Households with hard floors and short carpets want them clean every day without doing the work themselves. They need a robot vacuum and mop with a charging dock. It finds its own way, also in the dark, sweeps, sucks and wipes in one pass, and drives home to charge. It must pass under low furniture, cross door sills, keep off stairs and feel what it touches before pushing it over. It must not wet the floor while it stands still. The owner empties, refills and washes it without tools.

The dock stands against a wall and takes the existing 19 V adapter with its 5.5 × 2.1 mm plug. Household appliance safety (IEC 60335) applies, and any optical emitter must be eye-safe, Class 1.

| Target | Value |
|---|---|
| Volume | 100,000 a year |
| Body in plan, without soft bristles | at most 360 mm |
| Height | at most 110 mm |
| Mass, robot and dock | at most 3.5 kg |
| Dust / water held | 260 ml / 300 ml |
| On-board supply | 14.4 V nominal, 55 W at full power |
| Running time at full power | at least 35 min |
| Driving speed | at least 0.25 m/s |
| Sill to cross | 20 mm |
| Suction at the fan, sealed | at least 3,000 Pa |
| Push needed to sense an obstacle in front | at most 5 N |
| Dock depth from the wall | at most 85 mm |
| Factory cost, robot and dock | at most €90 |

---

**What the numbers ask for**

The robot weighs about 2.6 kg dry and 2.9 kg with a full tank, so 28 N rests on the floor. Three cases size it: dragging a wet pad, lifting itself over a 20 mm sill, and running into furniture at 0.3 m/s. 55 W for 35 minutes is 32 Wh. Four 2,500 mAh cells in series give 14.4 V and 36 Wh, or 39 minutes nominal.

**Fitting a round body round two wheels**

The wheels stand on the centre line, so the robot turns within its own circle. The roller lies between them, and the bin follows directly behind for a short air path. The outer front corner of each wheel housing lies 69.5 mm ahead and 137.8 mm out, at a radius of 154 mm. With room and a 2 mm skin, the body radius becomes 162 mm.

Height comes from the 68 mm wheels. Their housings end at 71.3 mm and the deck at 80 mm. That leaves 30 mm under the limit, and the scanner's turret uses 19 mm of it.

| Question | Taken | Set aside | What decides |
|---|---|---|---|
| Finding the way | turning laser rangefinder | camera in the deck | it must work in the dark |
| Wheel gearing | three spur stages, 50.6:1 | two equal stages | 12-tooth pinions would need 85-tooth wheels; at module 0.8 that is 68 mm, as large as the drive wheel |
| Balance | front caster and iron block | second caster behind | it would stand where the mop goes |
| Dust and water | one cassette, drawn to the rear | two containers | a second opening and latch cost money |
| Wetting the pad | small pump with anti-siphon valve | gravity feed | gravity drips when parked |
| Dock | charges only | also empties the bin | a second fan and a bag break the cost |

**Keeping the nose down**

The tank holds 0.3 kg of water about 115 mm behind the axle, a moment of 34 kg·mm. A 0.2 kg sintered block over the caster, 122 mm ahead, gives back 24 kg·mm. The balance with a full tank and no mop is estimated at only 4 mm ahead of the axle, still to be summed from all masses. The same block steadies the dock, so one die serves both.

**Wheels that drop and push**

Each gearbox is itself the suspension arm, 60 mm long, and swings 25°, which drops the wheel by 26 mm. A spring pull of 11 N acts 39 mm above the pivot and gives 7 N at the wheel. That is less than the wheel's share of the weight, so without the mop the body rests on firm stops. The wheel is a cup, with its middle only 3 mm inboard of the inner bush's centre.

| Axis | Needs | Motor and gearing give | Bearings and structure |
|---|---|---|---|
| Each wheel | 0.07 N·m mopping (7 N × 0.6 ÷ 2 × 34 mm); 0.43 N·m on a sill (14 N × 31 mm) | 0.12 N·m rated, 0.6 peak | last teeth 42 N ÷ (5 × 0.8 × 0.3) = 35 MPa; outer bush 44 N × 19.6 ÷ 10.1 = 85 N from the gear, ÷ 25 mm² = 3.4 MPa |
| Roller | about 0.05 N·m (2.4 N × 20.7 mm), estimated | 0.055 rated, 0.33 peak, at 8:1 | two 8 × 16 ball bearings |
| Side brush | about 0.02 N·m (0.4 N × 52 mm), estimated | 0.08 rated, 0.45 peak | 8 mm bush below, 2 mm pin above |
| Scanner | 2 to 3 mN·m, estimated | 2 rated, 8 peak, by a 5:1 belt | one 25 × 37 ball bearing |

The side brush uses the wheels' motor size, pinion and idler gears, which saves moulds.

**Getting over a sill**

The underside lies 13 mm up and rises towards the rim. The caster carries a nose, the battery cover two skids and the mop plate a 33° ramp, to lead them up over the sill's edge. The wheel meets a 20 mm edge 66° from its lowest point. Plain friction cannot climb that, so the tyre has blocks to hook the edge.

**Picking up dirt**

The roller's tray floats: it sinks into hollows and rises on carpet. A silicone bellows joins it to the cassette. The cassette's left wall tapers by 4°, so its outlet gasket closes only at the end of the push and does not scrape along the bay.

The bin is about 74 × 104 × 45 mm, or 345 ml. The filter and its guides take some 80 ml of that.

**Feeling and seeing**

The bumper gives by 4 mm. Two levers return it with 2 × 3.3 N × 12 ÷ 32 = 2.5 N and press two microswitches. Infrared sensors look through a dark window in the bumper, and four more watch for stairs. The front pair looks 19 mm ahead of the caster; stopping within that from 0.3 m/s has to be tested. A blow at that speed brings 0.13 J and the springs take 0.01 J, so the stops' strength has to be worked out.

**Materials and processes at 100,000 a year**

| Pieces | Material | Process | What it asks of the shape |
|---|---|---|---|
| Chassis, battery cover, drip manifold | PC-ABS V0 | injection moulding | 0.6° draft; wells open downward |
| Upper shell, dock base, cap and beam baffle | ABS V0 | injection moulding | slides for the shell's grille and rear opening |
| Bumper, panels, housings, cassette, mop plate | ABS | injection moulding | some barbs formed through windows instead of by slides |
| Turret guard | PC-ABS | injection moulding | two slides for the slots |
| Windows | PC, the dock's V0 | injection moulding, polished | drawn to the front |
| Gear cases, caster fork | PA6-GF30 | injection moulding | stiff seats for pins and bushes |
| Gears, levers, caster wheel, latch | acetal | injection moulding | gates clear of running faces |
| Tyres | TPE | moulded over the wheel | parted between tread rows |
| Roller core, blades, scraper | ABS, TPE, EPDM | extrusion | constant section |
| Bellows, buttons, fill plug | silicone | rubber moulding | stripped off the core |
| Seals, pad, dock mat | foam, fabric, PC sheet | die cutting | flat |
| Axles, caster stem | steel | cold heading | the axle's knurled end is stepped down to pass its bushes |
| Ballast | sintered steel | sintering | straight sides |
| Dock contacts, charging plates | phosphor bronze, brass | stamping | constant width |

Motors, fan, pump, pack, rangefinder, sensors, bearings and screws are bought.

**Wires that move**

The main board lies flat in front with its sockets round the edge. The wheel motors ride on their arms, so their leads make a slack loop under the deck. Leads to the rear contacts run in clips under the deck, clear of the cassette. Power crosses to the scanner's head by coils and data by light, so nothing twists.

**Putting it together, taking it apart**

Wheel modules, brush gearbox, roller unit and scanner are built on the bench. The chassis takes the first three from above, then duct, fan, pump, bumper strip and main board. The shell, with the scanner in it, goes on with its leads plugged, then the bumper, and both are screwed from below. Battery, roller, caster, brush, mop and cassette follow.

The owner pulls out cassette, mop, roller guard, roller and caster by hand. The side brush needs one screw undone and the battery four. Apart from that brush, washing needs no tools; its hub must clip on to meet the brief.

**Check against the brief**

| Target | Verdict |
|---|---|
| Body 360 mm | met: 326 mm over the window's ridge |
| Height 110 mm | met: 99 mm |
| Mass 3.5 kg | met: 3.0 kg |
| 260 / 300 ml | water met: about 320 ml; dust about 265 ml beside the filter, a thin margin to be tested |
| 14.4 V, 55 W | 14.4 V met: 4 × 3.6 V; 55 W not shown: fan 35 W and roller 11 W leave 9 W, and the other draws have to be added up |
| 35 min | 39 min nominal; to be tested |
| 0.25 m/s | met: 0.3 m/s |
| 20 mm sill | torque suffices; grip to be tested, with deeper tread if it slips |
| 3,000 Pa | fan rated 4,000 Pa; to be tested as fitted |
| 5 N to sense | springs 2.5 N, switches extra; to be tested |
| No drip at rest | valve opens at 5 kPa, tank head is 0.5 kPa; to be tested. The wet pad would lie on the floor while the robot charges, so the dock has a waterproof mat of 161 × 220 × 1 mm glued under its front, at some extra cost. It reaches 8 mm ahead of the pad and 6 mm past each side, and the wheels stay on the floor. It lifts the tail by less than 2 mm; the contacts touch the charging plates 4 mm above their lower edge, so they stay on them. Stopped elsewhere, the robot's pad wets the floor: a miss until the pad can be lifted |
| Dock 85 mm deep | missed by the letter: the housing keeps to it with 73 mm over the contacts, but the flat mat reaches 190 mm from the wall, under the parked robot. Whether the mat counts is for the buyer to say; if it does, a pad lift must replace it. A 5.5 × 2.1 mm socket takes the 19 V adapter |
| Safety, Class 1 | chassis, shell and dock housing V0, bumper, wheel housings, roller tray and duct plain ABS, gear cases PA6-GF30: near live joints they must pass the glow wire or become V0; Class 1 laser module, but the infrared LEDs' output has to be worked out; to be tested. The dock carries the charging current for hours unwatched, too long for plain ABS, so its base, cap and beam baffle are of the shell's ABS V0, and its window, whose sleeves surround the contacts, is of a V0 PC that passes infrared, which costs a little more |
| €90 | not costed; shared gears and ballast, one cassette and the simple dock serve it |

Weak spots still open:
- The side brush ends 36 mm inside the flank, so it sweeps an edge only as the robot turns towards it; the brush must move outward or the buyer agree.
- The roller has almost no reserve in rated torque, and the scanner may need more than its rating; if the measured loads confirm it, they need stronger motors.
- The free-standing dock tips at an estimated 1.7 N, not counting the mat's help, while the contacts need 1.4 N. If the robot overruns, the wall has to hold the dock.
- As the robot drives off, its wet pad pulls at the mat with up to 4.2 N (7 N × 0.6). Pad and dock press on the floor with about 11 N, so mat and feet need a friction of nearly 0.4 there, or the dock creeps from the wall; to be tested, with a rubber underside for the mat if it does.

design.py (build123d, millimetres) builds the pieces and their assembly, and ends with product, the parts list, where each made piece names the folder of its shop programs. Its other words: bodies: what moves as one, the first standing still; joins: how the copies of a body hold; joints: a tree, each at 0 in the pose drawn; stops: copies that meet at the end of a range; couples: gears, screws, belts and cables; followers: pushed along until they touch; rolls: how it runs on the floor; springs: their two ends; cables: drawn only; order: each copy with the way it comes from, and how far; show: about six seconds of the product at work; along: threaded on before the wire is fixed; bends: pressed aside as the other moves; limbs: a latch, tab or flap that bends as part of its piece; yearly: how many are made in a year; spec: the ratings, loads, sizes and flows of such a product; drives: what moves each axis. Part 1 of 4:

FILE: design.py
"""Laser-guided robot vacuum and mop at its charging dock. The robot faces -x; its left side is -y."""
import math
from functools import cache

from build123d import *


def polar(r, angle, centre=(0, 0)):
    return centre[0] + r * math.cos(math.radians(angle)), centre[1] + r * math.sin(math.radians(angle))


def both(*points):
    """Each point, on the left and on the right side."""
    return [(x, side * y) for x, y in points for side in SIDES]


def swung(point, pivot, angle):
    """Where a point (x, z) gets to when it turns about +y."""
    dx, dz = point[0] - pivot[0], point[1] - pivot[1]
    return polar(math.hypot(dx, dz), math.degrees(math.atan2(dz, dx)) - angle, pivot)


# General
LEFT, RIGHT = SIDES = (-1, 1)
DRAFT = 0.6
SLOPE = math.tan(math.radians(DRAFT))
SHUT_OFF = 3.5  # lean of a hidden edge along which the halves of a mould meet
THICK, WALL, THIN, RIB = 2.5, 2, 1.8, 1.4
CORNER_R, ROOT_R = 1, 0.5  # inside corners between walls, and at the roots of ribs
PRESS, PIN_PRESS = 0.06, 0.02  # interference of a press fit, and of a thin steel pin in plastic
BOSS_D, PILOT, CLEAR = 6, 2.35, 3.2  # for 2.9 thread-forming screws
SMALL_BOSS_D, SMALL_PILOT, SMALL_CLEAR = 4.6, 1.8, 2.4  # for 2.2 thread-forming screws
WELL_D, WELL_BORE = 9.2, 6.2  # hollow screw towers, at their top
SNAP_W = 8.3  # a hook whose barb is formed through a window, at its plate's far face
WASHER_T, WAVE_GAP = 0.5, 0.6  # a plain washer; the gap in which a wave washer presses

# Skin
BODY_R, SKIRT_Z, DECK_Z, TOP_Z, HEIGHT = 162, 25, 78, 80, 99
CEILING_Z = DECK_Z - THICK
TURRET = (-36, 0)
SEAM_SWEEP = 17  # the V between the blue and the black panel points at the turret's axis
PANEL_R, SHELF_R, SEAM_GAP = 140.6, 148.5, 0.3
TURRET_R, TURRET_RING_R, TURRET_BORE_R, TURRET_DISH_R, TURRET_DISH_Z = 36, 37.5, 34, 29, 97
TURRET_SLOT, TURRET_POST_W = (82, 88.5), 5
BUTTON, BUTTON_SIZE, BUTTON_TOP_Z, BUTTON_PITCH = (-99, 0), (17, 44), 81.3, 26  # the pad curves about the turret's axis
GRILLE_ANGLE, GRILLE_Z, GRILLE_PITCH, GRILLE_HOLE, GRILLE_COLUMNS, GRILLE_ROWS = 292.5, 38.5, 5.3, 2.6, 22, 6
SHELL_GATE, SPRUE_D, BAND_GATE_W = (20, 0), 6, 10
FRONT_HOOKS, REAR_HOOKS = both((-90, 88), (-14, 126)), both((58, 136), (96, 106))
HOOK_W, HOOK_T, HOOK_BARB, HOOK_DROP, HOOK_BEAM = 8, 1.2, 0.5, 2.5, 24

# Bumper
BUMPER_Z, BUMPER_GAP, BUMPER_TRAVEL, LIP_R, LIP_Z = 29.4, 6, 4, 145, 78.25
WINDOW_Z, WINDOW_END_X, WINDOW_FLARE, RIDGE_Z, RIDGE_R = (38, 67), -37, 3, 44.5, 163.6
END_PANEL_X, END_PANEL_CORNER, GROOVE_W, GROOVE_DEPTH = -24, 5, 0.8, 0.5
MULLIONS, MULLION_W, MULLION_T = (110, 138, 166, 180, 194, 222, 250), 4, 2
STRIP_BORE_R, STRIP_TOWER_Z, TONGUE_Z = 157.4, 66, 33
STRIP_TOWERS = [polar(152.6, a) for a in (94, 156, 204, 266)]
GUIDE, GUIDE_SIZE, GUIDE_TOP_Z, ARM_W = (-104, 104), (12, 4.4), 27.3, 13
LEVER_Z, LEVER_T, LEVER_W, LEVER_NOSE, LEVER_TAIL, LEVER_POST_D, LEVER_SWING = 46.5, 3, 5, 38, 12, 4.4, 7.5
LEVER = (STRIP_TOWERS[1][0] + WELL_D / 2 + (STRIP_TOWER_Z - LEVER_Z) * SLOPE + LEVER_W / 2, 30)
SPRING_POST = (-102, LEVER[1] - LEVER_TAIL)
LEVER_SPRING = (LEVER[0] + LEVER_W / 2, SPRING_POST[0] - 1.6)
LEVER_SPRING_D, LEVER_WIRE, LEVER_SPRING_L = 4.5, 0.5, round(LEVER_SPRING[1] - LEVER_SPRING[0], 1)
BUMP_SWITCH = (LEVER[0] + LEVER_W / 2 + 8.1, 39.3)
BUMP_SWITCH_Z, SENSOR_Z = LEVER_Z + LEVER_T / 2 - 2.9, (54, 63)

# Chassis, all
FLOOR_Z, FLAT_R, RAMP, FRONT_RIM_R, REAR_RIM_R, FRONT_RIM_Z = 13, 130, 0.38, 156, 159.6, 24.7
FLOOR_TOP = FLOOR_Z + THICK
SHELL_TOWERS, SHELL_TOWER_Z = both((-83, 100), (26, 147), (116, 98)), 62
BATTERY, BATTERY_SIZE, BATTERY_ROOF_Z = (-77, 0), (37, 70, 37), 54
PLUG_POCKET, SKID_Z = (-60, -41.7, -8.3, 8.3), 6
COVER_SCREWS = both((-68, 43), (-104, 27))
BOARD_Z, BOARD_T = 59, 1.6
BOARD_POSTS, BRUSH_BOARD_POST = [*both((-110, 34)), (-110, -70)], (-110, 70)
BOARD_OUTLINE = [(-77, -80, 2), (-77, 46, 2), (-87, 50, 2), (-87, 80, 2), (-112, 80, 2), (-130, 56, 2), (-138, 30, 2), (-138, -30, 2), (-130, -56, 2), (-112, -80, 2)]
CLIFFS, CLIFF_SIZE, CLIFF_Z = [(142.5, a) for a in (161, 199)] + [(147, a) for a in (124.5, 235.5)], (7, 15), (22, 29)
CLIFF_EAR = 10.8
CLIFF_SCREWS = [polar(CLIFF_EAR, a + math.copysign(90, 180 - a), polar(r, a)) for r, a in CLIFFS]
SPEAKER, SPEAKER_D, SPEAKER_Z = (-82, -68), 28, 17
BAY_X, BAY_HALF, BAY_WALL_Z, REAR_LEADS_Y = 38.3, 72.5, 40, 46
CHARGE_LEAD, RECEIVER_LEAD = (1.4, REAR_LEADS_Y + 2, (52, 90, 128)), (1.6, REAR_LEADS_Y - 2, (46, 84, 122))  # over the cassette: diameter, y, and the x of each clip
CLIP_W, CLIP_T, CLIP_Z, CLIP_BEAD = 4, 1.2, 69, 0.15  # the bead narrows the clip's slot from each side
TAPER, TAPER_X = 4, 110  # ahead of this the bay's left wall leans in, so that the outlet gasket closes only in the cassette's last 9 mm
FLANGE_X, FLANGE_HALF, FLANGE_Z = (34.3, 36.1), 34.5, (FLOOR_TOP + 0.1, 44.5)  # the bellows' fixed end, in a slot of the bay's front wall
FRONT_WALL_R, FRONT_WALL_Z, FRONT_WALLS = 150, 44, ((161, 199), (208, 218), (42, 76))
ROLLER_OPENING = (-36.2, 26.5, -91.5, 85)
FLOOR_RIB_Z, FLOOR_RIBS = 39.5, [((42, 112), (108, 112)), ((60, 112), (60, 145)), ((82, 112), (82, 133)), ((116, 95), (116, BAY_HALF + 2)), ((116, -95), (116, -BAY_HALF - 2)), ((58, -123.5), (43, -150)), ((-37.5, 37), (-37.5, 89)), ((29, -48), (29, -81)),
                                 ((-60, -50), (-60, -88)), ((-60, -88), (-121, -88)), ((-101, -40), (-101, -88)), ((-101, -52), (-126, -52))]

# Gear train of the wheels and the side brush, 50.6 : 1; (module, pinion, wheel) for each stage
STAGES = (0.5, 12, 54), (0.6, 12, 45), (0.8, 12, 36)
SPANS = [m * (a + b) / 2 for m, a, b in STAGES]
LEVELS = (2.6, 5.6), (6.1, 9.6), (10.1, 15.1)  # faces of the three wheels, from the motor's face
CASE_DEPTH, CASE_WALL, SHIFT, GEAR_PIN_D, GEAR_PIN_AT, GEAR_BORE = 15.5, 1.6, 0.3, 2, 1, 2.15
IDLER_GATE = (3.5, 0)
GEAR_ROOMS = (11.8, 14.4, 14.5, 15.5)  # radius of the room round the motor's screws and each wheel
MOTOR_D, MOTOR_L, MOTOR_BOSS_D, MOTOR_SHAFT_D, MOTOR_PITCH = 32, 19.5, 6.4, 2, 17  # 500-size can
MOTOR_SEAT, MOTOR_THREAD_L = 1.4, 3.2  # wall under the screws' heads; depth of the can's tapped holes

# Wheel module, as (x, z), and w outboard from the motor's face but for the tread
WHEEL_R, WHEEL_W, RIM_R, TREAD_BLOCKS, TREAD_DEPTH = 34, 17, 30, 24, 1.5
CASE_Y, WHEEL_AT = 115.5, -18.5
AXLE, AXLE_D, AXLE_HEX, AXLE_HEAD, AXLE_L = (0, WHEEL_R), 5, 7, 3, 29.6
SHANK_D = AXLE_D - 0.05  # runs in a sintered bush 5 x 9
LAND_D, AXLE_LAND = 4.5, 7.4  # the knurled end is stepped down: its crests, 4.8 at most, pass the bushes
WHEEL_CHAIN = (150, 160, 175)  # from each wheel toward the pinion that drives it
PIVOT, PIVOT_D, SWING = (-60, 31), 4, 25
AXLE_BOSS_D, AXLE_BOSS_W, BUSH_D, BUSH_L = 12.4, (-9.5, 5.6), 9, 5
CASE_SCREWS, STOP_PIN, STOP_PIN_D, SPRING_EYE = [(-7.2, 54.2), (-33, 22.6), (18, 34)], (-29.8, 60.3), 3, (-61, 70)
HOUSING, HOUSING_Z = (-69.5, 38.5, 93, 137.8), (24, 71.3)
PIVOT_BOSS_W = HOUSING[2] + WALL + 0.5 - CASE_Y
ENCODER_R, WHEEL_LOOP = 14, (-63, -41, 50, 69)  # from the motor's axis to its socket's mouth; the slack loop of its leads: front, back, y and z
HOUSING_SCREWS = [(-74, 111), (6, 142.3), (32, 88.5)]
BUMP_STOP_Y, BUMP_STOP_Z = (CASE_Y + 2.3, CASE_Y + 12.6), AXLE[1] + GEAR_ROOMS[3] + CASE_WALL + 0.15  # the housing bears on the gear case right over the axle
SPRING_Y, SPRING_X = CASE_Y + CASE_DEPTH + THIN / 2, (-55.8, 16)
SUSPENSION_D, SUSPENSION_WIRE, SUSPENSION_L = 6, 0.7, round(SPRING_X[1] - SPRING_X[0], 1)
STOP_PIN_DOWN = swung(STOP_PIN, PIVOT, SWING)
DROP_SWITCH_TURN = math.degrees(math.atan2(STOP_PIN_DOWN[1] - PIVOT[1], STOP_PIN_DOWN[0] - PIVOT[0]))
DROP_SWITCH = polar(7.6, DROP_SWITCH_TURN - 90, polar(-4, DROP_SWITCH_TURN, STOP_PIN_DOWN))
SWITCH_SIZE, SWITCH_PITCH, SWITCH_PINS, SWITCH_HINGE = (12.8, 6.5, 5.8), 6.5, 5.08, (-5.4, 5.3, 2.9)  # subminiature microswitch
SWITCH_PEG_D, SWITCH_BOSS_D, SWITCH_PILOT, DROP_SWITCH_Y = 1.9, 4.4, 1.6, HOUSING[3] + 2.4  # each switch sits on a peg and is held by one screw
DROP_SCREW, DROP_PEG = (polar(side * SWITCH_PITCH / 2, DROP_SWITCH_TURN, DROP_SWITCH) for side in SIDES)
BUMP_PEGS, BUMP_SCREWS = (both((BUMP_SWITCH[0], BUMP_SWITCH[1] + side * SWITCH_PITCH / 2)) for side in SIDES)

# Side brush
BRUSH, BRUSH_R, BRUSH_ARM_R, BRUSH_DROOP, BRUSH_TURN = (-114, 73.5), 52, 24, 27, 135
BRUSH_HUB_Z, BRUSH_ARM_Z, TUFT_ROOT, TUFT_D = (12, 20.5), (12, 18.7), (18, 16.8), (2.2, 6)
BRUSH_CHAIN = (20, -45, 0)
DISH_R, DISH_Z = (27.5, 38), 21
BRUSH_CASE_Z = DISH_Z + WALL
BRUSH_MOTOR_Z = BRUSH_CASE_Z + CASE_DEPTH + THIN
BRUSH_SCREWS, SPINDLE_D, SPINDLE_HEX = [(-105.3, 50), (-74, 86), (-102, 92.3)], 8, 6
SPINDLE_BUSH, SPINDLE_BOSS_D = (11, 4), 14.2  # sintered bush 8 x 11 x 4

# Roller unit, as (x, z)
ROLLER, ROLLER_R, CORE_R, CORE_Y, DOG_HEX = (-6, 20), 20.7, 11, (-70.2, 69.7), 6  # the floor bends blades and bristles by 0.6
HOOD_R, TRAY_HALF, TRAY_FOOT_Z = 21.5, 76, 8
TRAY_PIVOT, TRAY_ARM_Y, TRAY_STUB_D, TRAY_EAR = (-48, 20), 24, 5, (32.5, 43)
TRAY_DROP, TRAY_LIFT = 2, 4.8  # the tray lies on the floor with its own weight: it follows hollows of 1.5 and rises 3.5 on carpet
TRAY_REST_Z = swung((TRAY_EAR[0], ROLLER[1]), TRAY_PIVOT, TRAY_DROP)[1]
TRAY_STOPS, TRAY_STOP_Z = both((ROLLER[0], 58)), swung(ROLLER, TRAY_PIVOT, -TRAY_LIFT)[1] + HOOD_R + THIN
TRAY_RETAINERS = both((TRAY_PIVOT[0] + 5, 30.3))
SADDLE_Z = TRAY_PIVOT[1] + TRAY_STUB_D / 2 + 0.2
TRAY_SCREWS = [(ROLLER[0] + dx, ROLLER[1]) for dx in (-26.5, 26.5)]
THROAT_HALF, THROAT_Z, THROAT_X = 28, (22, 38), 23
FOLD_T, FOLD_PITCH, FOLD_CREST, FOLD_VALLEY = 0.5, 4.1, (7, 2.4), (-2, -2)  # the bellows' folds, and how far they stand out (sideways, up and down) from the throat's outside
ROLLER_STAGES, ROLLER_CHAIN, ROLLER_TURN = ((0.6, 16, 56), (0.8, 14, 32)), 145, 225
ROLLER_IDLER = polar(18.4, ROLLER_CHAIN, ROLLER)
ROLLER_MOTOR = polar(21.6, ROLLER_CHAIN, ROLLER_IDLER)
ROLLER_CASE_DEPTH, ROLLER_MOTOR_PITCH, ROLLER_CASE_SCREWS = 10.6, 16, [(-14.5, 50.6), (-42.7, 24.5), (8.8, 27.2)]
GUARD_Z, GUARD_LATCH_Y, END_CAP_R = 5.8, 52, 11.4
SCRAPER = (0, 0), (5, 0), (5, -1), (1.6, -1), (-0.6, -5.8), (-1.6, -5.6), (0, -1)

# Caster
FORK_Z, NOSE_Z = 18.5, 7.5
CASTER, CASTER_R, CASTER_W, CASTER_TRAIL, FORK_R, FORK_TOP_Z, WELL_ROOF_Z, SLEEVE_TOP_Z = (-122, 0), 12, 16, 6, 20.6, 33.5, 30.3, 43
STEM_L, STEM_LAND, STEM_TOP_Z = 17.4, 6.9, 43.5
GRIP_RING_D, GRIP_WIRE, GRIP_Z, STEM_GROOVE = 5.3, 0.4, FORK_TOP_Z + BUSH_L + 0.5, (4, 0.6)  # the ring clicks through the bush, so the caster pulls out by hand

# Ballast of sintered iron: one over the caster keeps the weight ahead of the axle with a full tank, one steadies the dock
BALLAST_SIZE, BALLAST_BORE, BALLAST_HOLES, BALLAST_HOLE_D = (47, 30, 25), 15, [(-15, 8), (15, -8)], 5.5
BALLAST_POSTS = [(CASTER[0] + x, y) for x, y in BALLAST_HOLES]

# Scanner
SCANNER_Z, SCANNER_SCREWS = 64, [polar(45, a) for a in (45, 135, 225, 315)]
BELT_Z, BELT_D, BELT_SPAN, PULLEY_R, TURNTABLE_R = 70, 1.5, 54, 5.5, 27.5
SCANNER_MOTOR_SCREWS, BEARING_Z = [(BELT_SPAN, side * MOTOR_PITCH / 2) for side in SIDES], 67
SCANNER_BOARD_SCREWS = both((0, 35))
SCANNER_FLAT = TURNTABLE_R + 1.5  # the base ends just ahead of the turntable, so that the battery's leads have room to bend down from their plug
HEAD_R, HEAD_Z, HEAD_TURN, LENS_Z, LENS_Y = 30.5, (76, 94.4), 270, 85.3, 11
HEAD_SCREWS = [polar(22.7, a) for a in (75, 180, 285)]
BUTTON_BOARD_Z, BUTTON_BOARD_SIZE, BUTTON_BOARD_SCREWS = 69.4, (12, 66), both((BUTTON[0], 28.5))

# Cassette, fan, water and mop
CASSETTE_Z, DUST_X, TANK_X, DUST_Y, CHANNEL_Y = (FLOOR_TOP + 0.1, 62.5), 114, 116, 36, 38
GRIP_X, GRIP_HALF, GRIP_BAR_Z = 142, 16, (34, 47)  # the finger recess in the cassette's back, and the bar across it
INLET, OUTLET = (-27, 27, 23, 38), (52, 90, 21, 37)
FOAM_T, FOAM_GAP, THICK_FOAM_T = 2, 1.4, 3  # thin gaskets, free and squeezed; thick ones
FILTER_Z, FILTER_FRAME, FILTER_DEPTH, FILTER_FOLDS, WEIR_H = (CASSETTE_Z[0] + THIN, CASSETTE_Z[1] - 5.1), 3, 22, 58, 14
FILTER_Y = THIN - BAY_HALF + (CASSETTE_Z[1] - FILTER_Z[0]) * SLOPE + FOAM_GAP
FILTER = (44, 109, FILTER_Y, FILTER_Y + FILTER_DEPTH)
FLAP_T, LID_GAP = 0.5, 2.1  # the flap; the gap round the lid's rim
FILL, FILL_D, VALVE, VALVE_D = (130, -40), 16, (63, 23), 7.5
LATCH_SCREWS, LATCH_Z, LATCH_T, LATCH_W, LATCH_ROOT_X, LATCH_BEND = both((124, 4.5)), CASSETTE_Z[1] + 4.6, 1.5, 36, 130, 3.8
CATCH_Z, THUMB_HALF, THUMB_Z = LATCH_Z + LATCH_T + 0.4, 12, 54
FAN, FAN_R, FAN_Z, PLENUM_X = (74, -104), 29, (44, 72), (47, 97)
FAN_SCREWS = [polar(34, a, FAN) for a in (135, 205, 350)]
PUMP, PUMP_SCREWS, DRIP = (88, 93, 26.5), [(84, 81), (84, 105)], (56, 97.5)
PORT_Y, PORT_X, HOSE_D, ELBOW_X, GASKET_SEAT_Y = 4.5, (-22, -16), (2.5, 4.5), BAY_X - 6.8, BAY_HALF - 1.1
ELBOW_SCREW = (ELBOW_X, VALVE[0] - 8)
NOZZLES, NOZZLE_D, NOZZLE_Z = both((DRIP[0], 24), (DRIP[0], 72)), 0.5, 8.5
MANIFOLD_W, MANIFOLD_Z, CHANNEL_SIZE = 7, (10, FLOOR_Z + 0.6), (3, 2)
MOP, MOP_R, MOP_FRONT_X, MOP_Z, MOP_SNAP, MOP_PEGS = (52, 0), 104, 46, 3.8, (101.5, 80.5), both((70, 50))
MOP_RAMP_X, MOP_RAMP_HALF, MOP_LIP_Z = 27.5, 92, 2.3
MOP_PAD_T = 5  # 1.2 more than the room under the plate: the pad takes what the wheels' springs don't carry, 4 N with an empty tank and 7 N with a full one
TAPES, TAPE_SIZE, TAPE_T = [(74, 0), (116, 0)], (20, 130), 2

# Charging plates and dock
CONTACT_ANGLE, CONTACT_W, CONTACT_T, CONTACT_Z, CONTACT_SCREW_R, SLEEVE = 14.7, 8, 0.3, 78, 192, (-14.5, 44.5)
CONTACT_BENDS = (3, 65), (2, 55)  # inner radius and angle of the shoulder and the nose
CONTACT_PRELOAD = 0.3  # how far the docked robot presses the nose back
CONTACT_FLATS = 9, 3.5, 2  # from the foot's end to the screw, shoulder to nose, and beyond the nose
PLATE_SIZE, PLATE_T, PLATE_Z, PLATE_R, PLATE_LEG, PLATE_TAB = (22, 6.5), 0.4, 71.25, 160.9, 1.85, 3.5
RECEIVER, RECEIVER_Z = (149, 24), 71
DOCK_X, DOCK_FRONT, DOCK_BACK, DOCK_DEPTH, DOCK_CORNER = 178, (-9.5, 63.5), (32, 76.5), 49.5, 6
DOCK_FOOT_Z, DOCK_SEAM_Z, DOCK_TOP_Z, DOCK_WINDOW_HALF, DOCK_WINDOW_Z = 1, 50, 100, 54, 97.5
DOCK_NOTCH, DOCK_STEP = (24, 31, 9), 0.4  # the cord's channel runs under the dock from side to side; the base stands proud of the cap
DOCK_TOWERS, DOCK_TOWER_Z, DOCK_FEET = both((13.5, 60.5)), 82, both((2, 48), (38, 30))
JACK, JACK_Z, PLUG_BAY_HALF, NUT_SIZE = (36, 0), 44, 14, (13, 4)  # the plug hangs in a bay in the back, so that the dock stands against a wall
BUFFER_R, BUFFER_HALF, DOCK_BALLAST = BODY_R + 0.8, 27, (4.5, 0)  # the robot meets the buffer 1.2 after its place, with the contacts at a third of their yield
DOCK_BALLAST_POSTS = [(DOCK_BALLAST[0] + y, x) for x, y in BALLAST_HOLES]
DOCK_BOARD, DOCK_BOARD_Z = (3, 36, -55, 55), CONTACT_Z - CONTACT_T - BOARD_T
DOCK_BOARD_SCREWS = [polar(CONTACT_SCREW_R, side * CONTACT_ANGLE, (-DOCK_X, 0)) for side in SIDES]
BAFFLE_PEGS, BAFFLE_HALF, BAFFLE_FRONT_X, BAFFLE_T = both((26, 13)), 15, 4, 1.6
DOCK_MAT_X, DOCK_MAT_HALF = (-140, 21), 110  # under the whole wet pad, but behind the wheels and ahead of the cord's channel
BEAM_LED_X, BEAM_PITCH, BEAM_CHANNEL, BEAM_SLIT = 21.5, 8, 6.2, 1.5  # the LEDs' leads, far behind the baffle's front; the middle LED's room and its way out

# Sockets round the main board's edge: the mouth's place, and the way that it faces
SOCKET_Z = BOARD_Z + BOARD_T + 2.2
SOCKETS = {"battery": (-77, -3, 0), "scanner": (-77, 12, 0), "pump": (-77, 23.5, 0), "right charge": (-77, 40.3, 0), "roller": (-77, -18, 0), "left charge": (-77, -44.9, 0), "fan": (-77, -57.2, 0), "left wheel": (-77, -71.5, 0),
           "side brush": (-87, 54.5, 0), "right wheel": (-87, 65.5, 0), "right drop": (-99.5, 80, 90), "right cliff": (-106.5, 80, 90), "left drop": (-91, -80, 270), "speaker": (-98.5, -80, 270), "left cliff": (-106.5, -80, 270),
           "right bump": (-121, 68, 143), "left bump": (-121, -68, 217), "front right cliff": (-134.5, 41.4, 163), "front left cliff": (-134.5, -41.4, 197), "bumper": (-138, -14, 180), "buttons": (-138, 14.5, 180)}
BUTTON_SOCKET, DOCK_BOARD_SOCKET = (BUTTON[0] - BUTTON_BOARD_SIZE[0] / 2, 0, 180), (DOCK_BOARD[1], 0, 0)


def skin_r(z):
    return BODY_R - (z - SKIRT_Z) * SLOPE


def underside_z(r):
    return FLOOR_Z + max(r - FLAT_R, 0) * RAMP


def chain(output, angles):
    """Centres of the motor, the two idlers and the output gear."""
    centres = [output]
    for span, angle in zip(SPANS[::-1], angles[::-1]):
        centres.insert(0, polar(span, angle, centres[0]))
    return centres


def phases(stages, angles, turn=0):
    """Direction of a tooth on each shaft, from the motor's on, so that all stages mesh with the output at this turn."""
    out = [turn]
    for (_, pinion, wheel), angle in zip(stages[::-1], angles[::-1]):
        out.insert(0, (angle + 180 + (angle + 180 / wheel - out[0]) * wheel / pinion) % 360)
    return out


WHEEL_GEARS, BRUSH_GEARS = chain(AXLE, WHEEL_CHAIN), chain(BRUSH, BRUSH_CHAIN)
WHEEL_PHASES, BRUSH_PHASES, ROLLER_PHASES = phases(STAGES, WHEEL_CHAIN), phases(STAGES, BRUSH_CHAIN, BRUSH_TURN), phases(ROLLER_STAGES, (ROLLER_CHAIN, ROLLER_CHAIN), ROLLER_TURN)
WHEEL_MOTOR_SCREWS = [polar(side * MOTOR_PITCH / 2, WHEEL_CHAIN[0] - 90, WHEEL_GEARS[0]) for side in SIDES]
BRUSH_MOTOR_SCREWS = [polar(side * MOTOR_PITCH / 2, BRUSH_CHAIN[0] - 90, BRUSH_GEARS[0]) for side in SIDES]
ROLLER_MOTOR_SCREWS = [polar(side * ROLLER_MOTOR_PITCH / 2, ROLLER_CHAIN - 90, ROLLER_MOTOR) for side in SIDES]


# ---------------------------------------------------------------- sketches and features
def discs(d, *centres):
    with BuildSketch() as sketch:
        with Locations(*(centres or [(0, 0)])):
            Circle(d / 2)
    return sketch.sketch


def rect(x0, x1, y0, y1, r=0):
    with BuildSketch() as sketch:
        with Locations(((x0 + x1) / 2, (y0 + y1) / 2)):
            RectangleRounded(abs(x1 - x0), abs(y1 - y0), r) if r else Rectangle(abs(x1 - x0), abs(y1 - y0))
    return sketch.sketch


def rects(w, h, *centres, r=0):
    with BuildSketch() as sketch:
        with Locations(*(centres or [(0, 0)])):
            RectangleRounded(w, h, r) if r else Rectangle(w, h)
    return sketch.sketch


def slot(a, b, w):
    with BuildSketch() as sketch:
        SlotCenterPoint(((a[0] + b[0]) / 2, (a[1] + b[1]) / 2), b, w)
    return sketch.sketch


def hexagon(across_flats):
    with BuildSketch() as sketch:
        RegularPolygon(across_flats / 2, 6, major_radius=False)
    return sketch.sketch


def outline(*corners):
    """A closed outline through (x, y), or (x, y, radius) for a rounded corner."""
    area = sum(a[0] * b[1] - a[1] * b[0] for a, b in zip(corners, corners[1:] + corners[:1]))
    with BuildSketch() as sketch:
        Polygon(*[c[:2] for c in corners[::1 if area > 0 else -1]], align=None)
        for x, y, r in (c for c in corners if len(c) == 3):
            fillet(sketch.vertices().sort_by_distance((x, y, 0))[0], r)
    return sketch.sketch


def wrap(*circles, more=0):
    """The outline of a band stretched anticlockwise round circles (centre, radius)."""
    ring = [(c, r + more) for c, r in circles]
    out = [math.degrees(math.atan2(b[1] - a[1], b[0] - a[0]) - math.acos((p - q) / math.dist(a, b))) for (a, p), (b, q) in zip(ring, ring[1:] + ring[:1])]
    with BuildSketch() as sketch:
        with BuildLine():
            for k, (centre, r) in enumerate(ring):
                CenterArc(centre, r, out[k - 1], (out[k] - out[k - 1]) % 360)
                Line(polar(r, out[k], centre), polar(ring[(k + 1) % len(ring)][1], out[k], ring[(k + 1) % len(ring)][0]))
        make_face()
    return sketch.sketch


def toothed(module, count, shift):
    """Involute teeth of 20 degrees, thinned for backlash, with one tooth on +x."""
    pitch, pressure = module * count / 2, math.radians(20)
    base, tip, root = pitch * math.cos(pressure), pitch + module * (1 + shift), pitch - module * (1.25 - shift)
    involute = lambda a: math.tan(a) - a
    half = lambda r: math.degrees((math.pi / 2 + 2 * shift * math.tan(pressure) - 0.08) / count + involute(pressure) - involute(math.acos(base / r)))
    foot, edges = max(base, root), []
    flank = (foot, (foot + tip) / 2, tip)
    for a in (360 * k / count for k in range(count)):
        edges += [Edge.make_three_point_arc(*(polar(r, a + side * half(r)) for r in flank)) for side in SIDES]
        edges.append(Edge.make_line(polar(tip, a - half(tip)), polar(tip, a + half(tip))))
        edges.append(Edge.make_line(polar(root, a + half(foot)), polar(root, a + 360 / count - half(foot))))
        if root < base:
            edges += [Edge.make_line(polar(root, a + side * half(foot)), polar(foot, a + side * half(foot))) for side in SIDES]
    return Sketch([Face(Wire(edges))])


def softened(sketch, r):
    """The sketch with its sharp corners rounded; a negative radius rounds its inside corners."""
    with BuildSketch() as soft:
        add(sketch)
        offset(amount=-r)
        offset(amount=r)
    return soft.sketch


def level(among, z):
    """Those of the edges that lie at height z."""
    return among.filter_by(lambda edge: all(abs((edge @ t).Z - z) < 0.001 for t in (0, 0.5, 1)))


def in_order(among):
    """A fillet comes out the same each time only if its edges are in the same order."""
    return ShapeList(sorted(among, key=lambda edge: [round(v, 2) for v in edge @ 0.5]))


def upright(among):
    return in_order(edge for edge in among if abs((edge % 0.5).Z) > 0.9)


def drafted(sketch, z0, z1, draft=DRAFT, on=Plane.XY, r=0):
    """The sketch extruded from z0, where it has its size, to z1, where r rounds it. It narrows by the draft on its way; a negative draft widens it."""
    solids, start = [], Plane((0, 0, z0), z_dir=(0, 0, z1 - z0))
    for face in sketch.faces():
        solid = Solid.extrude(face.moved(Location((0, 0, z0))), (0, 0, z1 - z0))
        if draft:
            solid = solid.draft([f for f in solid.faces() if abs(f.normal_at().Z) < 0.5], start, draft)
        if r:
            solid = solid.fillet(r, level(solid.edges(), z1))
        solids.append(solid.moved(on.location))
    return Part(solids)


def pad(sketch, z0, z1, draft=DRAFT, on=Plane.XY, r=0):
    add(drafted(sketch, z0, z1, draft, on, r).solids())


def pocket(sketch, z0, z1, draft=DRAFT, on=Plane.XY, r=0):
    """A pocket with its mouth at z0 and its floor at z1."""
    add(drafted(sketch, z0, z1, draft, on, r).solids(), mode=Mode.SUBTRACT)


def trim(sketch, z0, z1, draft=DRAFT, on=Plane.XY):
    add(drafted(sketch, z0, z1, draft, on), mode=Mode.INTERSECT)


def round_roots(r, top=math.inf):
    """Rounds the corners in which the last feature meets what was there, but for those on its top."""
    roots = edges(Select.NEW)
    fillet(in_order(roots - level(roots, top)), r)


def holes(d, centres, z0, z1, on=Plane.XY):
    pocket(discs(d, *centres), z0, z1, 0, on)


def bosses(centres, root, end, d=BOSS_D, pilot=PILOT, deeper=0, on=Plane.XY, r=0):
    """Screw bosses from a wall at root, where r rounds them, to their end, cored down to the wall or deeper."""
    pad(discs(d, *centres), end, root, -DRAFT, on)
    if r:
        fillet(in_order(level(edges(Select.LAST), root)), r)
    pocket(discs(pilot, *centres), end, root + math.copysign(deeper, root - end), DRAFT, on)


def ballast_posts(centres, root, way):
    """They end 0.2 short of the ballast's far face, so that the screws' washers clamp it."""
    end = root + way * (BALLAST_SIZE[2] - 0.2)
    pad(discs(SMALL_BOSS_D, *centres), end, root, -DRAFT)
    pocket(discs(SMALL_PILOT, *centres), end, end - way * 12)


def spun(*corners, centre=(0, 0)):
    """The profile (r, z) revolved about an upright axis."""
    return Solid.revolve((Plane.XZ * outline(*corners)).face(), 360, Axis.Z).moved(Location(centre))


def seat(d, mouth, floor, centre=(0, 0)):
    """A bore that something is pressed into: a lead-in, then draft, then the last 2.9 mm at size."""
    way, r = math.copysign(1, floor - mouth), d / 2
    return spun((0, mouth), (r + 0.45, mouth), (r + 0.05, mouth + 0.4 * way), (r, floor - 2.9 * way), (r, floor), (0, floor), centre=centre)


def across(y=0):
    """A sketch plane for (x, z) at y, whose depth runs to -y."""
    return Plane.XZ.offset(-y)


def radial(angle, z=0):
    """A sketch plane on the robot's axis that looks outward at that angle."""
    return Plane((0, 0, z), x_dir=(*polar(1, angle + 90), 0), z_dir=(*polar(1, angle), 0))


def ahead(shift=0):
    """All that lies ahead of the V seam, moved along x."""
    x, sweep = TURRET[0] + shift, 200 * math.tan(math.radians(SEAM_SWEEP))
    return outline((x, 0), (x + sweep, 200), (-200, 200), (-200, -200), (x + sweep, -200))


def sector(r0, r1, a0, a1):
    """A part of a ring, of less than 90 degrees."""
    return (discs(2 * r1) - discs(2 * r0)) & outline((0, 0), polar(2 * r1, a0), polar(2 * r1, a1))


# ---------------------------------------------------------------- skin
def window_room(play=0, far=175):
    """The opening for the window band: it flares outward, and reaches just into the mullions."""
    (z0, z1), flare = WINDOW_Z, (far - BODY_R + WALL) * math.tan(math.radians(WINDOW_FLARE))
    inner = lambda z: (skin_r(z) - WALL - 0.1 + play / 3, z)
    band = spun(inner(z0 + play), (far, z0 + play - flare), (far, z1 - play + flare), inner(z1 - play))
    return band & drafted(rect(-300, WINDOW_END_X - play, -300, 300), 0, 110, 0)


def gate_notch():
    """Clears the mark of the window band's gate, under the band's ridge."""
    return drafted(rect(-BAND_GATE_W / 2 - 1, BAND_GATE_W / 2 + 1, WINDOW_Z[0] - 0.4, WINDOW_Z[0] + 1), WALL + 0.3 - skin_r(WINDOW_Z[0]), -175, -WINDOW_FLARE, Plane.YZ)


def end_panel_groove(side):
    """The line round the panel at each end of the window band."""
    (z0, z1), x0 = WINDOW_Z, WINDOW_END_X - 2 * END_PANEL_CORNER
    line = rect(x0, END_PANEL_X, z0 + 0.3, z1 - 0.3, END_PANEL_CORNER) - rect(x0 - 9, END_PANEL_X - GROOVE_W, z0 + 0.3 + GROOVE_W, z1 - 0.3 - GROOVE_W, END_PANEL_CORNER - GROOVE_W)
    core = spun((0, 0), (skin_r(0) - GROOVE_DEPTH, 0), (skin_r(TOP_Z) - GROOVE_DEPTH, TOP_Z), (0, TOP_Z))
    return drafted(line & rect(WINDOW_END_X - 1, 0, 0, TOP_Z), -side * 150, -side * 170, 0, across()) - core


def end_rib_r(z):
    """The leaning edge of the rib inside each end of the bumper. It runs out above the strip's tongue."""
    return skin_r(TONGUE_Z) - WALL - (z - TONGUE_Z - 0.5) * math.tan(math.radians(SHUT_OFF))


@cache
def make_bumper():
    with BuildPart() as bumper:
        add(spun((skin_r(BUMPER_Z), BUMPER_Z), (skin_r(TOP_Z), TOP_Z, 2.5), (LIP_R, TOP_Z, 0.8), (LIP_R, LIP_Z), (skin_r(LIP_Z) - WALL, LIP_Z, 0.8), (skin_r(BUMPER_Z) - WALL, BUMPER_Z)))
        wedge = spun((end_rib_r(BUMPER_Z + 1), BUMPER_Z + 1), (skin_r(LIP_Z) - 1, LIP_Z + 0.5), (end_rib_r(LIP_Z + 0.5), LIP_Z + 0.5))
        add(wedge - drafted(ahead(-BUMPER_GAP + 0.5 - 0.6 * WALL), BUMPER_Z - 1, TOP_Z + 1))  # end ribs
        trim(ahead(-BUMPER_GAP + 0.5), BUMPER_Z - 1, TOP_Z + 1)
        inner = skin_r(TONGUE_Z) - WALL - MULLION_T - 0.6
        add([drafted(rect(inner, inner + MULLION_T + 1.2, -MULLION_W / 2, MULLION_W / 2), LIP_Z + 0.5, TONGUE_Z + 0.5).rotate(Axis.Z, a) for a in MULLIONS])  # mullions
        bosses(STRIP_TOWERS, LIP_Z, STRIP_TOWER_Z)
        add([window_room(), gate_notch()], mode=Mode.SUBTRACT)
        add([end_panel_groove(side) for side in SIDES], mode=Mode.SUBTRACT)
    return bumper.part


@cache
def make_window_band():
    z0, z1 = WINDOW_Z
    with BuildPart() as band:
        add(spun((150, z0 - 2), (skin_r(z0), z0 - 2), (skin_r(z0), z0 + 0.3), (RIDGE_R, z0 + 2.5), (RIDGE_R - 0.1, RIDGE_Z), (skin_r(RIDGE_Z + 2), RIDGE_Z + 2), (skin_r(z1 + 2), z1 + 2), (150, z1 + 2)))
        add(window_room(0.15), mode=Mode.INTERSECT)
    return band.part


@cache
def make_bumper_strip():
    tongue, (gx, gy), (length, width) = skin_r(TONGUE_Z) - WALL - 0.2, GUIDE, GUIDE_SIZE
    with BuildPart() as strip:
        add(spun((STRIP_BORE_R, SKIRT_Z), (BODY_R - 1.2, SKIRT_Z), (BODY_R - 0.1, SKIRT_Z + 1.5), (BODY_R - 0.15, BUMPER_Z), (tongue + 0.1, BUMPER_Z), (tongue, TONGUE_Z), (tongue - RIB, TONGUE_Z), (STRIP_BORE_R + 0.6, SKIRT_Z + WALL), (STRIP_BORE_R, SKIRT_Z + WALL)))
        trim(ahead(-BUMPER_GAP + 0.5), SKIRT_Z - 1, TONGUE_Z + 1)
        pad(rects(40, ARM_W, *both((gx + length / 2 + 3 - 20, gy)), r=3) & discs(2 * STRIP_BORE_R + 2), SKIRT_Z, SKIRT_Z + WALL, 0)  # slotted arms
        pocket(rects(length + BUMPER_TRAVEL, width + 0.6, *both((gx - BUMPER_TRAVEL / 2, gy)), r=1), SKIRT_Z, SKIRT_Z + WALL, 0)
        pad(Sketch() + [slot((x, y), (1.012 * x, 1.012 * y), WELL_D + 1.6) for x, y in STRIP_TOWERS], SKIRT_Z, SKIRT_Z + WALL, 0)
        pad(discs(WELL_D, *STRIP_TOWERS), STRIP_TOWER_Z, SKIRT_Z, -DRAFT)  # screw towers
        pocket(discs(WELL_BORE, *STRIP_TOWERS), STRIP_TOWER_Z - WALL, SKIRT_Z, -DRAFT)
        holes(CLEAR, STRIP_TOWERS, STRIP_TOWER_Z, SKIRT_Z)
    return strip.part


def grille_holes():
    """Staggered exhaust holes, all parallel to the slide that forms them."""
    column = lambda c: polar(BODY_R, GRILLE_ANGLE + math.degrees((c - (GRILLE_COLUMNS - 1) / 2) * GRILLE_PITCH / 2 / BODY_R))[0]
    spots = [(column(c), GRILLE_Z + (r + c % 2 / 2) * GRILLE_PITCH) for c in range(GRILLE_COLUMNS) for r in range(GRILLE_ROWS - c % 2)]
    return drafted(discs(GRILLE_HOLE, *spots), 175, 128, 0, across()) - drafted(discs(2 * BODY_R - 8), 0, TOP_Z, 0)


def plate_slots(side):
    """The flat seat of a charging plate and the slots for its legs."""
    (w, h), y, on = PLATE_SIZE, polar(PLATE_R, side * CONTACT_ANGLE)[1], radial(side * CONTACT_ANGLE, PLATE_Z)
    flat = drafted(rects(w, h + 0.4, (y, PLATE_Z)), 150, 175, 0, Plane.YZ) & drafted(rects(3 * w, 3 * h), PLATE_R, 200, 0, on)
    legs = [(y - side * 0.2 + s * (w / 2 - 0.6), PLATE_Z) for s in SIDES]
    return flat + (drafted(rects(1.9, h + 0.3, *legs), 145, 175, 0, Plane.YZ) & drafted(rects(3 * w, 3 * h), PLATE_R - 3, 200, 0, on))


def receiver_holes():
    return drafted(discs(4, *[(side * RECEIVER[1], RECEIVER_Z) for side in SIDES]), 170, 157, 0, Plane.YZ)


def cassette_opening():
    """The rear wall's opening, with its notches for the latch and a finger."""
    steps = (BAY_HALF + 1.1, CASSETTE_Z[1] + 4), (LATCH_W / 2 + 1, CATCH_Z), (THUMB_HALF + 0.5, CEILING_Z - 1)
    return Part() + [drafted(rect(135, 175, -half, half), SKIRT_Z - 1, top) for half, top in steps]


def bumper_room():
    return drafted(ahead(0.3) - discs(2 * SHELF_R), DECK_Z, SKIRT_Z - 1)


def within_end_faces(more=0):
    """The cone on which the inner edges of the shell's end faces lie."""
    return drafted(discs(2 * (SHELF_R + 0.5 + more)), DECK_Z - 1, SKIRT_Z - 1, -SHUT_OFF)


def button_outline(more=0):
    w, length = BUTTON_SIZE
    r = math.dist(TURRET, (BUTTON[0], BUTTON_PITCH / 2))
    half = math.degrees((length - w) / 2 / r)
    with BuildSketch() as sketch:
        with BuildLine() as path:
            CenterArc(TURRET, r, 180 - half, 2 * half)
        SlotArc(path.line.edge(), w + 2 * more)
    return sketch.sketch


def hook_slots(hooks):
    """Each hook's slot, and two slits that free a beam of the deck, which gives way to the barb."""
    beside = lambda by: [(x, y + math.copysign(1, y) * by) for x, y in hooks]
    return rects(HOOK_W + 0.6, HOOK_T + 1.2, *beside(-0.5)) + rects(HOOK_BEAM, 1.2, *beside(0.1), *beside(2.5))


def bay_outline(more=0):
    """The cassette's plan, without its round back."""
    x, half, r = BAY_X - more, BAY_HALF + more, max(3.5 + more / 4, 0.8)
    return outline((x, (TAPER_X - x) * math.tan(math.radians(TAPER)) - half, r), (TAPER_X, -half, 30 + more), (200, -half), (200, half), (x, half, r))


def bay_wall_outline():
    """The upper half of the cassette's bay. Over the throat it steps forward, to back the bellows' flange."""
    x, half = FLANGE_X[0] + 0.3, FLANGE_HALF + 1.2
    return softened(bay_outline(3.3) + rect(x - 2.2, BAY_X, -half - 2.2, half + 2.2, 1.2) - bay_outline(1) - rect(x, BAY_X + 1, -half, half), -1.2) & discs(2 * (BODY_R - 1))


def lead_clips(d, y, places):
    """Pairs of fingers under the deck, whose beads keep a lead up out of the cassette's way."""
    fingers = lambda sunk: both(*[(x, y + side * ((d + CLIP_T) / 2 - sunk)) for x in places for side in SIDES])
    pad(rects(CLIP_W, CLIP_T, *fingers(0)), CEILING_Z + 0.5, CLIP_Z)
    round_roots(ROOT_R)
    add([drafted(discs(CLIP_T, (y, PLATE_Z - CLIP_T)), x - CLIP_W / 2 + 0.5, x + CLIP_W / 2 - 0.5, 0, Plane.YZ) for x, y in fingers(CLIP_BEAD)])


@cache
def make_upper_shell():
    scanner_bosses = [(x + TURRET[0], y) for x, y in SCANNER_SCREWS]
    with BuildPart() as shell:
        add(spun((skin_r(SKIRT_Z) - WALL, SKIRT_Z), (BODY_R - 1, SKIRT_Z), (skin_r(SKIRT_Z + 1.5), SKIRT_Z + 1.5), (skin_r(DECK_Z), DECK_Z), (0, DECK_Z), (0, CEILING_Z), (skin_r(CEILING_Z) - WALL, CEILING_Z)))
        pad(bay_wall_outline(), CEILING_Z + 0.5, BAY_WALL_Z + WALL + 0.3)
        fillet(level(edges(), CEILING_Z) + upright(edges(Select.NEW)), CORNER_R)
        add(drafted(ahead(WALL + 0.4) & discs(2 * BODY_R - 2.4), DECK_Z - 1, SKIRT_Z + 1.5) - within_end_faces())  # end faces behind the bumper's gaps
        fillet(upright(edges(Select.NEW)), 0.8)
        add(bumper_room(), mode=Mode.SUBTRACT)
        pocket(Sketch() + [slot(t, (t[0] + BUMPER_TRAVEL, t[1]), BOSS_D + 1.4) for t in STRIP_TOWERS[1:3]], DECK_Z, CEILING_Z, 0)
        add([cassette_opening(), receiver_holes(), *map(plate_slots, SIDES)], mode=Mode.SUBTRACT)
        # under the panels and inside
        pad(rects(100, RIB, *both((92, 60))), CEILING_Z + 0.5, CASSETTE_Z[1] + WALL + 0.4)  # ribs that hold the cassette down
        round_roots(RIB / 2)
        pad(softened(rects(7, 1.6, *TRAY_STOPS) + rects(1.6, 7, *TRAY_STOPS), -0.8), CEILING_Z + 0.5, TRAY_STOP_Z)  # posts that end the roller tray's float
        round_roots(ROOT_R)
        pocket(rects(8, 8, *both((BAY_X - 1, REAR_LEADS_Y))), BAY_WALL_Z, PLATE_Z + 2)  # notches for the rear leads
        lead_clips(*CHARGE_LEAD)
        lead_clips(*RECEIVER_LEAD)
        bosses(SHELL_TOWERS, CEILING_Z, SHELL_TOWER_Z, r=CORNER_R)
        bosses(scanner_bosses, CEILING_Z, SCANNER_Z + WALL + 0.2)
        bosses(BUTTON_BOARD_SCREWS, CEILING_Z, BUTTON_BOARD_Z + BOARD_T, SMALL_BOSS_D, SMALL_PILOT, 1, r=ROOT_R)
        bosses(both(RECEIVER), CEILING_Z, RECEIVER_Z, SMALL_BOSS_D, SMALL_PILOT, 1.4, r=ROOT_R)
        holes(2 * TURRET_RING_R + 0.5, [TURRET], DECK_Z, CEILING_Z)
        pocket(button_outline(0.3), DECK_Z, CEILING_Z, 0)
        pocket(button_outline(2.3), DECK_Z, DECK_Z - 1, 0)
        pocket(hook_slots(FRONT_HOOKS + REAR_HOOKS), DECK_Z, CEILING_Z, 0)
        add(grille_holes(), mode=Mode.SUBTRACT)
    return shell.part


def snap_hooks(hooks):
    """Hooks under a panel, with their barbs outward."""
    back, face, tip = -HOOK_T / 2, HOOK_T / 2, CEILING_Z - HOOK_DROP
    profile = outline((back, DECK_Z + 0.5), (back + 0.1, tip), (face - 0.3, tip), (face + 0.1 + HOOK_BARB, CEILING_Z - 0.5), (face + 0.1 + HOOK_BARB, CEILING_Z - 0.03), (face, CEILING_Z - 0.03), (face, DECK_Z + 0.5))
    add([drafted(profile, -HOOK_W / 2, HOOK_W / 2, 0, Plane.YZ).moved(Location((x, y, 0), (0, 0, 0 if y > 0 else 180))) for x, y in hooks])


@cache
def make_front_panel():
    with BuildPart() as panel:
        add(spun((0, DECK_Z), (PANEL_R, DECK_Z), (PANEL_R - 0.05, TOP_Z, 0.8), (0, TOP_Z)))
        trim(ahead(-SEAM_GAP / 2), DECK_Z, TOP_Z, 0)
        holes(2 * TURRET_RING_R + 0.5, [TURRET], DECK_Z, TOP_Z)
        pocket(button_outline(0.25), DECK_Z, TOP_Z, 0)
        snap_hooks(FRONT_HOOKS)
    return panel.part


@cache
def make_rear_panel():
    with BuildPart() as panel:
        add(spun((0, DECK_Z), (skin_r(DECK_Z), DECK_Z), (skin_r(TOP_Z), TOP_Z, 1.7), (0, TOP_Z)))
        pocket(ahead(SEAM_GAP / 2), DECK_Z, TOP_Z, 0)
        holes(2 * TURRET_RING_R + 0.5, [TURRET], DECK_Z, TOP_Z)
        pocket(discs(2 * SPRUE_D, SHELL_GATE), DECK_Z, DECK_Z + 0.6, 70)  # clears the mark of the shell's gate
        snap_hooks(REAR_HOOKS)
    return panel.part


def turret_slots(far=42):
    """The laser's way out between four posts."""
    (z0, z1), flare = TURRET_SLOT, (far - 30) * math.tan(math.radians(4))
    band = spun((30, z0 + 0.4), (far, z0 + 0.4 - flare), (far, z1 - 0.4 + flare), (30, z1 - 0.4))
    return band - drafted(rects(3 * far, TURRET_POST_W) + rects(TURRET_POST_W, 3 * far), z0 - 6, z1 + 6, 0)

@cache
def make_turret_guard():
    flange_z, ring_z = CEILING_Z - WALL, TURRET_SLOT[0] - 0.5
    with BuildPart() as guard:
        add(spun((TURRET_BORE_R + 1.2, flange_z), (TURRET_RING_R + 3, flange_z), (TURRET_RING_R + 3, CEILING_Z), (TURRET_RING_R + 0.08, CEILING_Z), (TURRET_RING_R, ring_z, 0.6), (TURRET_R + 0.1, ring_z),
                 (TURRET_R - 0.1, HEIGHT, 1), (TURRET_R - 3, HEIGHT, 1), (TURRET_DISH_R, TURRET_DISH_Z, 3), (0, TURRET_DISH_Z), (0, TURRET_DISH_Z - THIN), (TURRET_DISH_R + 0.5, TURRET_DISH_Z - THIN),
                 (TURRET_BORE_R - 1.2, HEIGHT - WALL), (TURRET_BORE_R - 0.2, HEIGHT - WALL), (TURRET_BORE_R, ring_z - 1), (TURRET_BORE_R + 1.1, ring_z - 2.5)))
        pad(discs(13, *SCANNER_SCREWS), flange_z, CEILING_Z, 0)  # ears
        holes(BOSS_D + 0.6, SCANNER_SCREWS, flange_z, CEILING_Z)
        add(turret_slots(), mode=Mode.SUBTRACT)
    return guard.part


@cache
def make_button_pad():
    with BuildPart() as keys:
        pad(button_outline(), DECK_Z, BUTTON_TOP_Z, 2)
        fillet(keys.faces().sort_by(Axis.Z)[-1].edges(), 1.2)
        pad(button_outline(2), DECK_Z - 1, DECK_Z, 0)  # flange and plungers
        pocket(button_outline(-1.5), DECK_Z - 1, BUTTON_TOP_Z - WALL, 2)
        pad(discs(4, *both((BUTTON[0], BUTTON_PITCH / 2))), BUTTON_TOP_Z - WALL, BUTTON_BOARD_Z + BOARD_T + 1.75, 2)
    return keys.part


@cache
def make_charging_plate():
    """Flat on the wall at z = 0. Its two legs go through the wall, and their ends are bent over behind it."""
    (w, h), t = PLATE_SIZE, PLATE_T
    half = [(w / 2, t, 2 * t), (w / 2, -PLATE_LEG - t, 1.5 * t), (w / 2 - PLATE_TAB, -PLATE_LEG - t), (w / 2 - PLATE_TAB, -PLATE_LEG), (w / 2 - t, -PLATE_LEG, t / 2), (w / 2 - t, 0, t)]
    with BuildPart() as plate:
        pad(outline(*half, *[(-x, *rest) for x, *rest in half[::-1]]), -h / 2, h / 2, 0, across())
    return plate.part


# ---------------------------------------------------------------- dock
def dock_outline(inset=0):
    (fx, fy), (bx, by) = DOCK_FRONT, DOCK_BACK
    with BuildSketch() as sketch:
        with BuildLine():
            ThreePointArc((fx, fy), (0, 0), (fx, -fy))
            Line((fx, -fy), (bx, -by))
            ThreePointArc((bx, -by), (DOCK_DEPTH, 0), (bx, by))
            Line((bx, by), (fx, fy))
        make_face()
        fillet(sketch.vertices(), DOCK_CORNER)
        if inset:
            offset(amount=-inset)
    return sketch.sketch


def buffer_outline(inset=0):
    return rect(-30, DOCK_NOTCH[0] - inset, inset - BUFFER_HALF, BUFFER_HALF - inset) - discs(2 * (BUFFER_R + inset), (-DOCK_X, 0))


def dock_rooms(more=0):
    """What opens downward: the ballast's well, the plug's bay and the cord's channel."""
    (x0, x1, top), r = DOCK_NOTCH, CORNER_R + more
    return [drafted(softened(buffer_outline(THICK - more), CORNER_R + r), DOCK_FOOT_Z, DOCK_SEAM_Z - THICK + more, r=0 if more else ROOT_R),
            drafted(rect(x0 - 3 * more, 70, -PLUG_BAY_HALF - more, PLUG_BAY_HALF + more, CORNER_R + r), DOCK_FOOT_Z, JACK_Z + more, r=r),
            drafted(rect(x0 - more, x1 + more, -90, 90), DOCK_FOOT_Z, top + more, r=r)]


def dock_hollow():
    with BuildPart() as hollow:
        pad(dock_outline(THICK), DOCK_SEAM_Z + 2, DOCK_FOOT_Z + THICK, r=THICK / 2)
        for room, r in zip(dock_rooms(THICK), (CORNER_R, CORNER_R, ROOT_R)):
            add(room, mode=Mode.SUBTRACT)
            round_roots(r)
    return hollow.part


@cache
def make_dock_base():
    with BuildPart() as base:
        pad(dock_outline(-DOCK_STEP), DOCK_SEAM_Z, DOCK_FOOT_Z)
        chamfer(base.faces().sort_by(Axis.Z)[0].edges(), 0.6)
        pad(dock_outline(1.35), DOCK_SEAM_Z, DOCK_SEAM_Z + 2, 0)  # lip
        pocket(rect(-15, 5, -DOCK_WINDOW_HALF - 4, DOCK_WINDOW_HALF + 4), DOCK_SEAM_Z, DOCK_SEAM_Z + 2, 0)
        pad(buffer_outline(), DOCK_SEAM_Z, DOCK_FOOT_Z)
        fillet(upright(edges(Select.NEW)), CORNER_R)
        add(dock_hollow(), mode=Mode.SUBTRACT)
        add(dock_rooms(), mode=Mode.SUBTRACT)
        pocket(rect(0.4, WALL + 1, -5, 5), DOCK_SEAM_Z, DOCK_SEAM_Z - 0.5, 10)  # clears the mark of the window's gate
        holes(8.3, [JACK], JACK_Z, JACK_Z + THICK)
        ballast_posts(DOCK_BALLAST_POSTS, DOCK_SEAM_Z - THICK, -1)
        pad(discs(WELL_D, *DOCK_TOWERS), DOCK_TOWER_Z, DOCK_FOOT_Z + 1, -DRAFT)
        round_roots(CORNER_R)
        pocket(discs(WELL_BORE, *DOCK_TOWERS), DOCK_TOWER_Z - WALL, DOCK_FOOT_Z, -DRAFT)
        holes(CLEAR, DOCK_TOWERS, DOCK_FOOT_Z, DOCK_TOWER_Z)
    return base.part


def dock_window_room(play=0):
    return drafted(rect(-25, 3.6, play - DOCK_WINDOW_HALF, DOCK_WINDOW_HALF - play), DOCK_SEAM_Z, DOCK_WINDOW_Z - play / 3)


@cache
def make_dock_cap():
    with BuildPart() as cap:
        pad(dock_outline(), DOCK_SEAM_Z, DOCK_TOP_Z)
        fillet(cap.faces().sort_by(Axis.Z)[-1].edges(), 1.5)
        pocket(dock_outline(THICK), DOCK_SEAM_Z, DOCK_WINDOW_Z, r=THICK / 2)
        pocket(dock_outline(1.25), DOCK_SEAM_Z, DOCK_SEAM_Z + 2.2, 0)
        add(dock_window_room(), mode=Mode.SUBTRACT)
        bosses(DOCK_TOWERS, DOCK_WINDOW_Z, DOCK_TOWER_Z, r=0.8)
        bosses(DOCK_BOARD_SCREWS, DOCK_WINDOW_Z, CONTACT_Z, BOSS_D + 0.8, r=0.8)  # they press the contacts on the board's ring lands
    return cap.part


def sleeves(width, height, r=0):
    return rects(width, height, *[(side * SLEEVE[1], CONTACT_Z - CONTACT_T / 2) for side in SIDES], r=r)


def contact_slots():
    return drafted(sleeves(CONTACT_W + 5, 2.2), SLEEVE[0], 1, DRAFT, Plane.YZ)


@cache
def make_dock_window():
    with BuildPart() as window:
        pad(dock_outline(), DOCK_SEAM_Z, DOCK_TOP_Z)
        pad(sleeves(CONTACT_W + 7.6, 5, 1.5), SLEEVE[0], 0, -2, Plane.YZ)  # sleeves round the contacts
        pocket(dock_outline(WALL), DOCK_SEAM_Z, DOCK_TOP_Z)
        add(dock_window_room(0.15), mode=Mode.INTERSECT)
        add(contact_slots(), mode=Mode.SUBTRACT)
    return window.part


def contact_reach():
    """Length of the level leg that brings the nose to the charging plate."""
    (r1, a1), (r2, _) = CONTACT_BENDS
    a = math.radians(a1)
    return CONTACT_SCREW_R - PLATE_R - PLATE_T + CONTACT_PRELOAD - (r1 + CONTACT_T) * math.sin(a) - CONTACT_FLATS[1] * math.cos(a) - (r2 + CONTACT_T) * (1 - math.sin(a))


@cache
def make_dock_contact():
    """A leaf along +x from its screw hole, with its top on z = 0; its end bends down to a round nose."""
    (r1, a1), (r2, a2), t = *CONTACT_BENDS, CONTACT_T
    with BuildPart() as contact:
        with BuildSketch(Plane.XZ):
            with BuildLine() as middle:
                leg = Line((-CONTACT_FLATS[0] / 2, -t / 2), (contact_reach(), -t / 2))
                shoulder = JernArc(leg @ 1, leg % 1, r1 + t / 2, -a1)
                slant = PolarLine(shoulder @ 1, CONTACT_FLATS[1], -a1)
                nose = JernArc(slant @ 1, slant % 1, r2 + t / 2, -a2)
                PolarLine(nose @ 1, CONTACT_FLATS[2], -a1 - a2)
            trace(middle.line, t)
        extrude(amount=CONTACT_W / 2, both=True)
        holes(CLEAR, [(0, 0)], 0, -t)
    return contact.part


@cache
def make_beam_baffle():
    """A slit makes the middle beam narrow, and the front's ends keep each wide beam to its own side. It stands on pegs in the board, and the cap keeps it there."""
    back, front, height = BAFFLE_PEGS[0][0], BAFFLE_FRONT_X, DOCK_WINDOW_Z - DOCK_BOARD_Z - BOARD_T - 0.3
    fins = rects(back - front, BAFFLE_T, *both(((back + front) / 2, (BEAM_CHANNEL + BAFFLE_T) / 2)))
    with BuildPart() as baffle:
        pad(rects(2 * RIB, 2 * BAFFLE_HALF, (back, 0)) + fins + rect(front, front + BAFFLE_T, -BEAM_PITCH, BEAM_PITCH), 0, height)
        pocket(rects(2 * BAFFLE_T, BEAM_SLIT, (front + BAFFLE_T / 2, 0)), BAFFLE_T, height, -DRAFT)
        pad(discs(1.8, *BAFFLE_PEGS), 0, -2.5, 0)
    return baffle.part


@cache
def make_dock_board():
    with BuildPart() as board:
        pad(rect(*DOCK_BOARD, 2), 0, BOARD_T, 0)
        holes(CLEAR, DOCK_BOARD_SCREWS, 0, BOARD_T)
        holes(2, BAFFLE_PEGS, 0, BOARD_T)
    return board.part


@cache
def make_dock_mat():
    """Keeps the parked robot's wet pad off the floor. It is as thick as the dock's feet, and leaves the front feet and the screws free."""
    with BuildPart() as mat:
        pad(rect(*DOCK_MAT_X, -DOCK_MAT_HALF, DOCK_MAT_HALF, 10), 0, DOCK_FOOT_Z, 0)
        holes(11, DOCK_FEET[:2], 0, DOCK_FOOT_Z)
        holes(9, DOCK_TOWERS, 0, DOCK_FOOT_Z)
    return mat.part


# ---------------------------------------------------------------- chassis
def floor_room(lift=0):
    """All that lies under the floor, which ramps up to the rim."""
    return spun((0, -5), (0, FLOOR_Z + lift), (FLAT_R, FLOOR_Z + lift, 10) if lift else (FLAT_R, FLOOR_Z), (180, underside_z(180) + lift), (180, -5))
